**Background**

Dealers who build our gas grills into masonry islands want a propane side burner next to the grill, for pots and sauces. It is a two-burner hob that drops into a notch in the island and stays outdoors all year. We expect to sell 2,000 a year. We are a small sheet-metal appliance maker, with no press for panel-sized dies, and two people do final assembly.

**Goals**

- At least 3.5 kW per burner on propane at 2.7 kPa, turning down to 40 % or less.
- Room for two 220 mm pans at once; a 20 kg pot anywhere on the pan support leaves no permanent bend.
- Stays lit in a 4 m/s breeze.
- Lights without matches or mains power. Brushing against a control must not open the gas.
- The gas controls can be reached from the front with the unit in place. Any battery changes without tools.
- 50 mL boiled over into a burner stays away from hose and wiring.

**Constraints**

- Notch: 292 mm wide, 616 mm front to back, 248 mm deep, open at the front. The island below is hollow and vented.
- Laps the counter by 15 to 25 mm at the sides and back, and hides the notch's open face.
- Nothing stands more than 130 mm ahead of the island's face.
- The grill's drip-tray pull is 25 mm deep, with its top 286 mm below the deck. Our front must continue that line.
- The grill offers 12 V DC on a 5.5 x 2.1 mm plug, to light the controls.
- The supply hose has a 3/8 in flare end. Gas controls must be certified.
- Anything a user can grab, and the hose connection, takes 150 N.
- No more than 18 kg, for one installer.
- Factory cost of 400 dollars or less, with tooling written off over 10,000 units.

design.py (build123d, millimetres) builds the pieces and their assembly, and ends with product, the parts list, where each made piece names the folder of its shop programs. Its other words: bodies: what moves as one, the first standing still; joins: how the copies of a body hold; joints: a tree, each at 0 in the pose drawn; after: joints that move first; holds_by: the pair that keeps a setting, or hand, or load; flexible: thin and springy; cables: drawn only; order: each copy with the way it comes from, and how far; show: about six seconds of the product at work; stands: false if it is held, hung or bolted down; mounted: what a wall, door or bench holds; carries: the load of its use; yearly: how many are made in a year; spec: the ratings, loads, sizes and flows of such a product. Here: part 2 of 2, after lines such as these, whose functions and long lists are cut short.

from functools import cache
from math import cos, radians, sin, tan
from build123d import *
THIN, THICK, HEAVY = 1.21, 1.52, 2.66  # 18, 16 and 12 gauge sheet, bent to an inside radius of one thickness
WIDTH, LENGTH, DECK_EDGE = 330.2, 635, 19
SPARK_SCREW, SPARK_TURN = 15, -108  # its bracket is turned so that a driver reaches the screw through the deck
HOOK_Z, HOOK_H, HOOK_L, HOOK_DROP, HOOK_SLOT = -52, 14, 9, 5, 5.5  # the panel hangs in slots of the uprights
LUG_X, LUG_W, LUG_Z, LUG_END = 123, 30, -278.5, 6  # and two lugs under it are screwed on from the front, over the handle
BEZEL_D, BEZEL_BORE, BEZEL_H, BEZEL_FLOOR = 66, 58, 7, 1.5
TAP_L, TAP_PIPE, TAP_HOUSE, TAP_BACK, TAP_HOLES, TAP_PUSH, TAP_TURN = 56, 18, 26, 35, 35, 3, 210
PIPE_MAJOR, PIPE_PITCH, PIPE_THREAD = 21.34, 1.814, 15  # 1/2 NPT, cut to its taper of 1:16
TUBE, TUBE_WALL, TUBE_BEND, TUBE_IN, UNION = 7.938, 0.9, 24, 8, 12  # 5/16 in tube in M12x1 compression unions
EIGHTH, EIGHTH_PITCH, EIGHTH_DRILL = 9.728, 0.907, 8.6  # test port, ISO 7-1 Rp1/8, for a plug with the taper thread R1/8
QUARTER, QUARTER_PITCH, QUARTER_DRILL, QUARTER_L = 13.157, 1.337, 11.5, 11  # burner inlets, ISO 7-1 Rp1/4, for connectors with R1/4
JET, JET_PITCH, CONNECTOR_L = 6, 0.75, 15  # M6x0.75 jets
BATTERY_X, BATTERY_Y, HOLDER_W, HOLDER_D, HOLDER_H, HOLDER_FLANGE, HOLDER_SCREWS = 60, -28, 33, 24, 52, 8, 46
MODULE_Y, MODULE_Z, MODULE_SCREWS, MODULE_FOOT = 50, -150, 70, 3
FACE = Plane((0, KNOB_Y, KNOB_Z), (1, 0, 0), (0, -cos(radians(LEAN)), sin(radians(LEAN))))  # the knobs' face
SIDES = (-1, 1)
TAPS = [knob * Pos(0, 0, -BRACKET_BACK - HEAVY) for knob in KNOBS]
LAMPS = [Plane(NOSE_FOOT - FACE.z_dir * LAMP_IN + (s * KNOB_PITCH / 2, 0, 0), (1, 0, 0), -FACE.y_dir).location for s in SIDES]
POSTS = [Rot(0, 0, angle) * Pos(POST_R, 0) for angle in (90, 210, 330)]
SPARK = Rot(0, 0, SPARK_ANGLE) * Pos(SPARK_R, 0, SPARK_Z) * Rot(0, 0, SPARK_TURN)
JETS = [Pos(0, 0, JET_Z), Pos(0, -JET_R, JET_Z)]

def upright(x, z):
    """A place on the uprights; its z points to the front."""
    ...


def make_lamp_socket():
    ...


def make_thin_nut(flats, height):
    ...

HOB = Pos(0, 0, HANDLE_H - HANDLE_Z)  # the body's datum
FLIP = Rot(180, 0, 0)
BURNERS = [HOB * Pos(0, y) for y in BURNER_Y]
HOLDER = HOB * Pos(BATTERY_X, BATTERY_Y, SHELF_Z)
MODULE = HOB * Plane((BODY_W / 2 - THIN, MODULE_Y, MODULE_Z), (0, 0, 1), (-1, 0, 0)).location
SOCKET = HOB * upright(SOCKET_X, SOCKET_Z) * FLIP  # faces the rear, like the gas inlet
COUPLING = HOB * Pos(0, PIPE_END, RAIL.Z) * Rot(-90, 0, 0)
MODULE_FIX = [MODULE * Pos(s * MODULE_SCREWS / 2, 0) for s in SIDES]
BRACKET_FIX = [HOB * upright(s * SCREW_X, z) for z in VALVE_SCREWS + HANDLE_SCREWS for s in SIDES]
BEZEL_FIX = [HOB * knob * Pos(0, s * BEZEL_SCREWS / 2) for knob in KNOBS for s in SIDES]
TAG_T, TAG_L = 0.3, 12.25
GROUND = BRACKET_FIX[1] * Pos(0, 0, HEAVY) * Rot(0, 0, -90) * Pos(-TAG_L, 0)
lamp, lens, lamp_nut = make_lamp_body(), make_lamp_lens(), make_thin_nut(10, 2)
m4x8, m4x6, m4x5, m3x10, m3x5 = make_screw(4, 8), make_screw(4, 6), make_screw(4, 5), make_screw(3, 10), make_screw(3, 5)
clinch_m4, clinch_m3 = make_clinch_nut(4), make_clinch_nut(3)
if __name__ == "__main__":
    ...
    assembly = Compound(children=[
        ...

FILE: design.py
        *[HOB * at * Pos(0, 0, -THIN) * FLIP * lamp_nut for at in LAMPS],  # Lamp nut
        SOCKET * make_lamp_socket(),  # Lamp socket-1
        SOCKET * Pos(0, 0, -THIN) * FLIP * make_thin_nut(13, 4),  # Socket nut-1
        *[at * Pos(0, 0, -THIN) * FLIP * clinch_m4 for at in BRACKET_FIX + MODULE_FIX],  # Clinch nut M4

        *[at * Pos(0, 0, -THIN) * FLIP * clinch_m3 for at in BEZEL_FIX],  # Clinch nut M3
        *[HOB * upright(s * LUG_X, LUG_Z) * Pos(0, 0, THICK + HEAVY + THIN) * m4x5 for s in SIDES],  # Panel screw
        *[at * Pos(0, 0, HEAVY + TAG_T * (i == 1)) * m4x8 for i, at in enumerate(BRACKET_FIX[:4])],  # Bracket screw
        *[at * Pos(0, 0, THICK + HEAVY) * m4x8 for at in BRACKET_FIX[4:]],  # Handle screw
        *[at * post * m4x8 for at in BURNERS for post in POSTS],  # Burner screw
        *[at * SPARK * Pos(SPARK_SCREW, 0, 1.2) * m4x8 for at in BURNERS],  # Electrode screw
        *[HOB * at * Pos(s * TAP_HOLES / 2, 0, HEAVY) * m4x8 for at in TAPS for s in SIDES],  # Tap screw
        *[at * Pos(0, 0, BEZEL_FLOOR) * m3x5 for at in BEZEL_FIX],  # Bezel screw
        *[HOLDER * Pos(s * HOLDER_SCREWS / 2, 0, HEAVY) * m3x10 for s in SIDES],  # Holder screw
        *[at * Pos(0, 0, MODULE_FOOT) * m4x6 for at in MODULE_FIX],  # Module screw
    ])


def point(place, x=0, y=0, z=0):
    return list((place * Pos(x, y, z)).position)


def copies(name, *numbers):
    return [f"{name}-{n}" for n in numbers]


def made(folder, material="stainless steel 304", finish="stainless steel"):
    return {"folder": folder, "material": material, "finish": finish}


def bought(name, material, finish, grams, *threads):
    return {"bought": name, "material": material, "finish": finish, "grams": grams, "threads": list(threads)}


def thread(male, d, pitch, start, end, **more):
    return {"male": male, "d": d, "pitch": pitch, "from": list(start), "to": list(end), **more}


def put(names, direction=None, travel=40):
    names = [names] if isinstance(names, str) else names
    return {"put": names, "from": list(direction), "travel": travel} if direction else {"put": names}


def lead(finish, *points, d=1.6):
    """A wire through the points."""
    ways = [Vector(b) - Vector(a) for a, b in zip([points[0], *points], [*points[1:], points[-1]])]
    return {"d": d, "finish": finish, "through": [["frame", list(p), list(w.normalized())] for p, w in zip(points, ways)]}


TAP = "gas tap with ignition switch M12x1, push to turn, spindle 8, 5 kW"
ELECTRODE = "bracket spark electrode, ceramic 7 x 75, M4 screw, tip bent sideways"
LAMP = "panel indicator lamp 8 mm, LED, 12 V DC, blue"
BATTERY_BOX = "9 V battery holder with snap-in drawer, panel mount"
OUT, RISE, ABOVE, BELOW, FRONT, REAR = list(FACE.z_dir), list(FACE.y_dir), (0, 0, 1), (0, 0, -1), (0, -1, 0), (0, 1, 0)
BEHIND, FALL, LEFT, RIGHT = list(-FACE.z_dir), list(-FACE.y_dir), (-1, 0, 0), (1, 0, 0)
BOTH = ((1, "front"), (2, "rear"))
TUBES = ["Front gas tube-1", "Rear gas tube-1"]
GRATE_RODS = copies("Grate rod", 1, 2, 3, 4) + copies("Locating rod", 1, 2)
GUARD = copies("Guard side", 1, 2) + copies("Guard end", 1, 2)
WALLS, CHEEKS = ["Left wall-1", "Right wall-1"], ["Left cheek-1", "Right cheek-1"]


def switch_tab(tap, side, below=0):
    return point(HOB * TAPS[tap], 8 * side, -TAP_HOUSE / 2 - 3.2, -22 - below)


def lamp_pin(lamp, side, below=0):
    return point(HOB * LAMPS[lamp], 1.6 * side, 0, -23 - below)


def burner_steps(n, name):
    return [
        {"group": f"{name} base", "steps": [
            put(f"Burner base-{n}"),
            put([f"Centre jet-{n}", f"Outer jet-{n}"], ABOVE),
            put(f"Connector-{n}", FRONT),
            put([f"Electrode {part}-{n}" for part in ("ceramic", "wire", "bracket")], ABOVE, 80),
            put(f"Electrode screw-{n}", ABOVE, 60)]},
        put(f"@{name} base", BELOW, 320),
        put(copies("Burner screw", 3 * n - 2, 3 * n - 1, 3 * n), ABOVE)]


def tube_steps(n, name):
    return [
        {"group": f"tube {n}", "steps": [
            put(name),
            put(f"Tube nut-{n}", FALL, 20), put(f"Sleeve-{n}", FALL, 20),
            put(f"Tube nut-{n + 2}", REAR, 20), put(f"Sleeve-{n + 2}", REAR, 20)]},
        put(f"@tube {n}", RISE)]


product = {
    "name": "Built-in outdoor gas side burner",
    "yearly": 2000,
    "pieces": {
        **{name: made(name.lower().replace(" ", "_")) for name in (
            "Deck", "Left wall", "Right wall", "Rear wall", "Guard side", "Guard end", "Grate rod", "Locating rod", "Tie rod", "Middle leg",
            "Front panel", "Left cheek", "Right cheek", "Handle", "Handle bracket", "Valve bracket", "Pipe bracket",
            "Manifold", "Manifold cap", "Test boss", "Tap stub", "Inlet pipe")},
        "Knob": made("knob", "zinc", "chrome"),
        "Bezel": made("bezel", "zinc", "chrome"),
        "Burner base": made("burner_base", "aluminium A380", "aluminium"),
        "Burner bowl": made("burner_bowl", "aluminium A380", "aluminium"),
        "Burner ring": made("burner_ring", "steel DC01", "black enamel"),
        "Burner cap": made("burner_cap", "steel DC01", "black enamel"),
        "Front gas tube": made("front_gas_tube", "aluminium 3003-H14", "aluminium"),
        "Rear gas tube": made("rear_gas_tube", "aluminium 3003-H14", "aluminium"),
        "Tap body": bought(TAP, "brass", "brass", 160,
                           *[thread(True, UNION, 1, (s * TAP_L / 2, 0, -TAP_PIPE), (s * (TAP_L / 2 - 9), 0, -TAP_PIPE)) for s in SIDES],
                           *[thread(False, 4, 0.7, (s * TAP_HOLES / 2, 0, 0), (s * TAP_HOLES / 2, 0, -4)) for s in SIDES]),
        "Tap plug": bought(TAP, "brass", "brass", 16),
        "Tap spindle": bought(TAP, "brass", "brass", 20),
        "Tap switch": bought(TAP, "pbt", "black plastic", 2.5),
        "Knob clip": {**bought("knob spring insert for an 8 mm D shaft", "stainless spring steel 301", "stainless steel", 1), "flexible": True},
        "Connector": bought("compression connector R1/4 to 5/16 in tube", "brass", "brass", 20,
                            thread(True, QUARTER, QUARTER_PITCH, (0, 0, 1), (0, 0, -8.5), taper="1:16"), thread(True, UNION, 1, (0, 0, CONNECTOR_L), (0, 0, 6))),
        "Sleeve": bought("compression sleeve for 5/16 in tube", "brass", "brass", 1),
        "Tube nut": bought("compression nut M12x1 for 5/16 in tube", "brass", "brass", 8, thread(False, UNION, 1, (0, 0, -7), (0, 0, 2))),
        "Inlet coupling": bought("coupling 1/2 NPT female to 3/8 in flare", "brass", "brass", 70,  # the supply hose screws on its flare end
                                 thread(False, PIPE_MAJOR, PIPE_PITCH, (0, 0, -12), (0, 0, 3), taper="1:16")),
        "Test plug": bought("taper screw plug DIN906 R1/8, brass, hexagon socket 5", "brass", "brass", 4, thread(True, EIGHTH, EIGHTH_PITCH, (0, 0, 0), (0, 0, -8), taper="1:16")),
        "Centre jet": bought("gas jet M6x0.75, 0.50 mm", "brass", "brass", 1.6, thread(True, JET, JET_PITCH, (0, 0, -4.5), (0, 0, 0))),
        "Outer jet": bought("gas jet M6x0.75, 1.01 mm", "brass", "brass", 1.6, thread(True, JET, JET_PITCH, (0, 0, -4.5), (0, 0, 0))),
        "Electrode ceramic": bought(ELECTRODE, "alumina ceramic", "white glazed ceramic", 10),
        "Electrode wire": bought(ELECTRODE, "heat-resisting steel", "stainless steel", 4),
        "Electrode bracket": bought(ELECTRODE, "stainless steel 304", "stainless steel", 2.6),
        "Spark module": bought("spark ignition module 9 V, two outlets", "pbt", "black plastic", 70),
        "Ground terminal": bought("solder tag for an M4 screw", "brass", "tin", 0.3),
        "Battery holder": bought(BATTERY_BOX, "abs", "black plastic", 16,
                                 *[thread(False, 3, 0.5, (s * HOLDER_SCREWS / 2, 0, 0), (s * HOLDER_SCREWS / 2, 0, -HOLDER_FLANGE)) for s in SIDES]),
        "Battery drawer": bought(BATTERY_BOX, "abs", "black plastic", 8),
        "Battery": bought("9 V battery 6LR61 alkaline, 0.55 Ah", "steel case with cells", "grey paint", 46),
        "Lamp": bought(LAMP, "brass, nickel-plated", "nickel", 4, thread(True, 8, 0.75, (0, 0, 0), (0, 0, -16))),
        "Lamp lens": bought(LAMP, "pc", "blue plastic", 0.1),
        "Lamp nut": bought(LAMP, "brass, nickel-plated", "nickel", 0.6, thread(False, 8, 0.75, (0, 0, 0), (0, 0, 2))),
        "Lamp socket": {"bought": "JACK 5.5x2.1"},
        "Socket nut": bought("thin panel nut M8x1, hexagon 13, 4 thick, brass", "brass", "nickel", 3.5, thread(False, 8, 1, (0, 0, 0), (0, 0, 4))),
        **{f"Clinch nut M{d}": {"bought": f"CLINCH M{d}", "material": "stainless steel 420", "finish": "stainless steel"} for d in (3, 4)},  # hardened, for stainless sheet
        **{f"{name} screw": {"bought": size, "material": "stainless steel 304", "finish": "stainless steel"} for name, size in {
            "Panel": "ISO7045 M4x5", "Bracket": "ISO7045 M4x8", "Handle": "ISO7045 M4x8", "Burner": "ISO7045 M4x8", "Electrode": "ISO7045 M4x8",
            "Tap": "ISO7045 M4x8", "Bezel": "ISO7045 M3x5", "Holder": "ISO7045 M3x10", "Module": "ISO7045 M4x6"}.items()},
    },
    "bodies": {
        "frame": ["Deck-1"],
        **{f"{name} plug": [f"Tap plug-{n}"] for n, name in BOTH},
        **{f"{name} knob": [f"Tap spindle-{n}", f"Knob clip-{n}", f"Knob-{n}"] for n, name in BOTH},
    },
    "joins": [
        *[[wall, other, "weld"] for wall in WALLS for other in ("Deck-1", "Rear wall-1")],  # spot welds; TIG where the uprights meet the deck
        ["Handle-1", "Handle bracket-1", "weld"],  # spot welds
        *[[side, end, "weld"] for side in GUARD[:2] for end in GUARD[2:]],  # TIG
        *[[cheek, "Front panel-1", "weld"] for cheek in CHEEKS],  # TIG, ground flush
        *[[part, "Manifold-1", "weld"] for part in ("Manifold cap-1", "Test boss-1", "Tap stub-1", "Tap stub-2", "Inlet pipe-1")],  # TIG, gas-tight
        ["Pipe bracket-1", "Inlet pipe-1", "weld"],  # TIG
        *[[rod, tie, "weld"] for rod in GRATE_RODS for tie in copies("Tie rod", 1, 2)],  # resistance welds at the crossings
        ["Middle leg-1", "Grate rod-1", "weld"], ["Middle leg-2", "Grate rod-4", "weld"],  # TIG
        *[[part, "Deck-1", "rests"] for part in GUARD + GRATE_RODS[:4] + copies("Middle leg", 1, 2) + copies("Burner bowl", 1, 2)],
        *[[f"Burner {part}-{n}", f"Burner bowl-{n}", "rests"] for n in (1, 2) for part in ("ring", "cap")],
        *[[f"Sleeve-{n}", pipe, "crimp"] for n, pipe in enumerate(2 * TUBES + copies("Tap stub", 1, 2), 1)],  # closed on the tube by its nut, not by a tool
        *[[f"Knob clip-{n}", f"{part}-{n}", how] for n in (1, 2) for part, how in (("Knob", "press"), ("Tap spindle", "clamp"))],
        *[[f"Lamp lens-{n}", f"Lamp-{n}", "press"] for n in (1, 2)],  # sealed in by the lamp's maker
        *[[f"Electrode {part}-{n}", f"Electrode ceramic-{n}", how] for n in (1, 2) for part, how in (("bracket", "crimp"), ("wire", "press"))],  # the maker sets the wire in ceramic cement
        ["Battery drawer-1", "Battery holder-1", "snap"],
        *[[f"Clinch nut M4-{n}", wall, "press"] for n, wall in enumerate(4 * WALLS + 2 * WALLS[1:], 1)],
        *[[nut, "Front panel-1", "press"] for nut in copies("Clinch nut M3", 1, 2, 3, 4)],
    ],

    "joints": [
        # the push is needed only at off; between high and low the knob turns freely, and the plug's friction keeps the setting
        *[{"name": f"{name} turn", "type": "hinge", "on": "frame", "moves": f"{name} plug", "at": point(HOB * TAPS[n - 1]), "axis": OUT, "range": [0, TAP_TURN],
           "after": {f"{name} push": TAP_PUSH}, "holds_by": [f"Tap plug-{n}", f"Tap body-{n}"]} for n, name in BOTH],
        # the tap's own spring lifts the spindle again and opens the switch
        *[{"name": f"{name} push", "type": "slide", "on": f"{name} plug", "moves": f"{name} knob", "at": point(HOB * TAPS[n - 1]), "axis": BEHIND, "range": [0, TAP_PUSH],
           "holds_by": [f"Tap spindle-{n}", f"Tap plug-{n}"]} for n, name in BOTH],
    ],

    "cables": [
        # wires end in push-on sockets at the tabs and electrodes, and are soldered at the tag and the lamp socket
        # battery plus, both tap switches in parallel, spark module, battery minus
        lead("red plastic", point(HOLDER, 6.35, 0, HOLDER_H + 6), point(HOLDER, 8, 0, HOLDER_H + 18), switch_tab(1, -1, 12), switch_tab(1, -1)),
        *[lead(colour, switch_tab(0, s), switch_tab(0, s, 26), switch_tab(1, s, 26), switch_tab(1, s)) for colour, s in (("red plastic", -1), ("yellow plastic", 1))],
        lead("yellow plastic", switch_tab(1, 1), switch_tab(1, 1, 30), point(MODULE, -4, -16, 50), point(MODULE, 0, -10, 33)),
        lead("black plastic", point(HOLDER, -6.35, 0, HOLDER_H + 6), point(HOLDER, -4, 6, HOLDER_H + 28), point(MODULE, -22, -16, 52), point(MODULE, -15, -10, 33)),
        # spark leads, and the ground wire that returns the spark
        *[lead("white silicone", point(MODULE, x, 8, 36), point(MODULE, x, 14, 52), point(burner * SPARK, 10, -20, -65), point(burner * SPARK, 0, 0, -48), point(burner * SPARK, 0, 0, -34), d=3)
          for x, burner in zip((12, -12), BURNERS)],
        lead("green plastic", point(MODULE, 15, -10, 33), point(MODULE, 18, -18, 48), point(GROUND, -20, -34, 6), point(GROUND, -14, -8, 6), point(GROUND, -1.5, 0, TAG_T)),
        # panel lamps in parallel on the socket; the companion grill supplies and switches their 12 V
        *[wire for colour, s in (("red plastic", 1), ("black plastic", -1)) for wire in (
            lead(colour, lamp_pin(0, s), lamp_pin(0, s, 9 + 3 * s), lamp_pin(1, s, 9 + 3 * s), lamp_pin(1, s), d=1.3),
            lead(colour, lamp_pin(0, s), lamp_pin(0, s, 8), point(SOCKET, 14 + 2 * s, -22, -18), point(SOCKET, 2 * s, -6, -19), point(SOCKET, 2 * s, 0, -13), d=1.3))],
    ],
    "order": [
        # each wall takes its clinch nuts by itself, on the press's anvil, before the housing is welded
        {"group": "left wall", "steps": [put(WALLS[0]), put(copies("Clinch nut M4", 1, 3, 5, 7), REAR)]},
        {"group": "right wall", "steps": [put(WALLS[1]), put(copies("Clinch nut M4", 2, 4, 6, 8), REAR), put(copies("Clinch nut M4", 9, 10), RIGHT)]},
        put("Rear wall-1"), put("@left wall", LEFT), put("@right wall", RIGHT),
        put("Deck-1", ABOVE),
        *[step for n, name in BOTH for step in burner_steps(n, name)],
        {"group": "gas train", "steps": [
            put("Manifold-1"), put("Manifold cap-1", LEFT), put("Test boss-1", RIGHT), put(copies("Tap stub", 1, 2), RISE),
            put("Inlet pipe-1", REAR), put("Pipe bracket-1", REAR, 140),
            put("Inlet coupling-1", REAR), put("Test plug-1", RIGHT),  # pipe threads, made up with gas compound
            put(copies("Tube nut", 5, 6), RISE), put(copies("Sleeve", 5, 6), RISE),
            *[put([f"Tap {part}-{n}" for part in ("body", "plug", "spindle", "switch")], RISE) for n in (1, 2)],
            put("Valve bracket-1", OUT, 120), put(copies("Tap screw", 1, 2, 3, 4), OUT, 60),
            *tube_steps(1, TUBES[0]), *tube_steps(2, TUBES[1])]},
        {"put": ["@gas train"], "path": [[0, -12, 0], [0, 0, -280]]},  # the six tube nuts are tightened once all tube ends are home
        put("Ground terminal-1", FRONT, 10),
        put(copies("Bracket screw", 1, 2, 3, 4), FRONT, 120),
        {"put": ["Spark module-1"], "path": [[-25, 0, 0], [0, 0, -180]]},
        {"put": copies("Module screw", 1, 2), "path": [[-45, 0, 0], [0, 0, -180]]},
        {"group": "handle", "steps": [
            put("Handle bracket-1"), put("Handle-1", FRONT, 70),
            put("Battery holder-1", BELOW, 80), put(copies("Holder screw", 1, 2), ABOVE, 70)]},
        put("@handle", BELOW, 90),
        put(copies("Handle screw", 1, 2, 3, 4), FRONT, 120),
        {"group": "panel", "steps": [
            put("Front panel-1"), put(copies("Clinch nut M3", 1, 2, 3, 4), BEHIND, 10), put(CHEEKS[0], LEFT, 90), put(CHEEKS[1], RIGHT, 90),
            *[put([f"Lamp-{n}", f"Lamp lens-{n}"], FALL, 30) for n in (1, 2)], put(copies("Lamp nut", 1, 2), RISE, 25),
            put("Lamp socket-1", REAR), {"put": ["Socket nut-1"], "path": [[0, -15, 0], [30, 0, 0], [0, 40, 0]]}]},
        {"put": ["@panel"], "path": [[0, 0, HOOK_DROP + 1], [0, -HOOK_L - 1, 0], list(FACE.z_dir * 150)]},  # over the spindles, and down on its hooks
        put(copies("Panel screw", 1, 2), FRONT, 100),
        put(copies("Bezel", 1, 2), OUT, 60), put(copies("Bezel screw", 1, 2, 3, 4), OUT),
        *[step for n in (1, 2) for step in ({"group": f"knob {n}", "steps": [put(f"Knob-{n}"), put(f"Knob clip-{n}", BEHIND)]}, put(f"@knob {n}", OUT, 60))],
        {"group": "battery", "steps": [put("Battery drawer-1"), put("Battery-1", ABOVE)]},
        put("@battery", BELOW, 80),
        put(copies("Burner bowl", 1, 2), ABOVE, 60),
        put(copies("Burner ring", 1, 2) + copies("Burner cap", 1, 2), ABOVE),
        {"group": "guard", "steps": [put(GUARD[:2]), put(GUARD[2], FRONT), put(GUARD[3], REAR)]},
        put("@guard", ABOVE, 60),
        {"group": "grate", "steps": [put(GRATE_RODS), put("Tie rod-1", FRONT), put("Tie rod-2", REAR), put(copies("Middle leg", 1, 2), BELOW)]},
        put("@grate", ABOVE, 80),
    ],
    "show": [
        {"light": True, "seconds": 0.5},  # the grill switches the lamps on
        {"move": {"front push": TAP_PUSH}, "seconds": 0.4}, {"move": {"front turn": 90}, "seconds": 0.8}, {"move": {"front push": 0}, "seconds": 0.3},
        {"move": {"rear push": TAP_PUSH}, "seconds": 0.4}, {"move": {"rear turn": 90}, "seconds": 0.8}, {"move": {"rear push": 0}, "seconds": 0.3},
        {"move": {"front turn": TAP_TURN, "rear turn": 160}, "seconds": 1.2}, {"move": {"front turn": 0, "rear turn": 0}, "seconds": 1.3},
    ],
    "carries": [{"on": copies("Grate rod", 2, 3) + copies("Locating rod", 1, 2), "newtons": 200}],
    "stands": False,
    "mounted": ["Deck-1"],  # it stands on the counter; two screws through the rear wall keep it from sliding out
    "spec": {
        "size": [None, WIDTH, None], "grams": 16000, "volts": 9,
        "mates": [["Inlet pipe-1", "1/2 NPT"]],
        "loads": [*[{"on": name, "newtons": 150, "way": list(way)} for name, way in (("Handle-1", FRONT), ("Handle-1", BELOW), ("Knob-2", BEHIND))],
                  {"on": "Inlet pipe-1", "newtons": 150, "way": list(BELOW), "at": point(COUPLING, 0, 0, -15)}],
        "hot": {f"Burner {part}-{n}": heat for part, heat in (("ring", 350), ("cap", 350), ("bowl", 220), ("base", 100)) for n in (1, 2)},
        "flows": [{"of": "propane", "bar": 0.027, "in": point(COUPLING, 0, 0, 21), "out": point(BURNERS[n - 1] * jet, 0, 0, -2), "open": {f"{name} turn": turn}, "shut": {f"{name} turn": 0}, "bore": bore}
                  for n, name in BOTH for jet, turn, bore in ((JETS[0], 90, 3), (JETS[1], 90, 3), (JETS[0], TAP_TURN, 0.5))],  # full flame, and low
    },
}
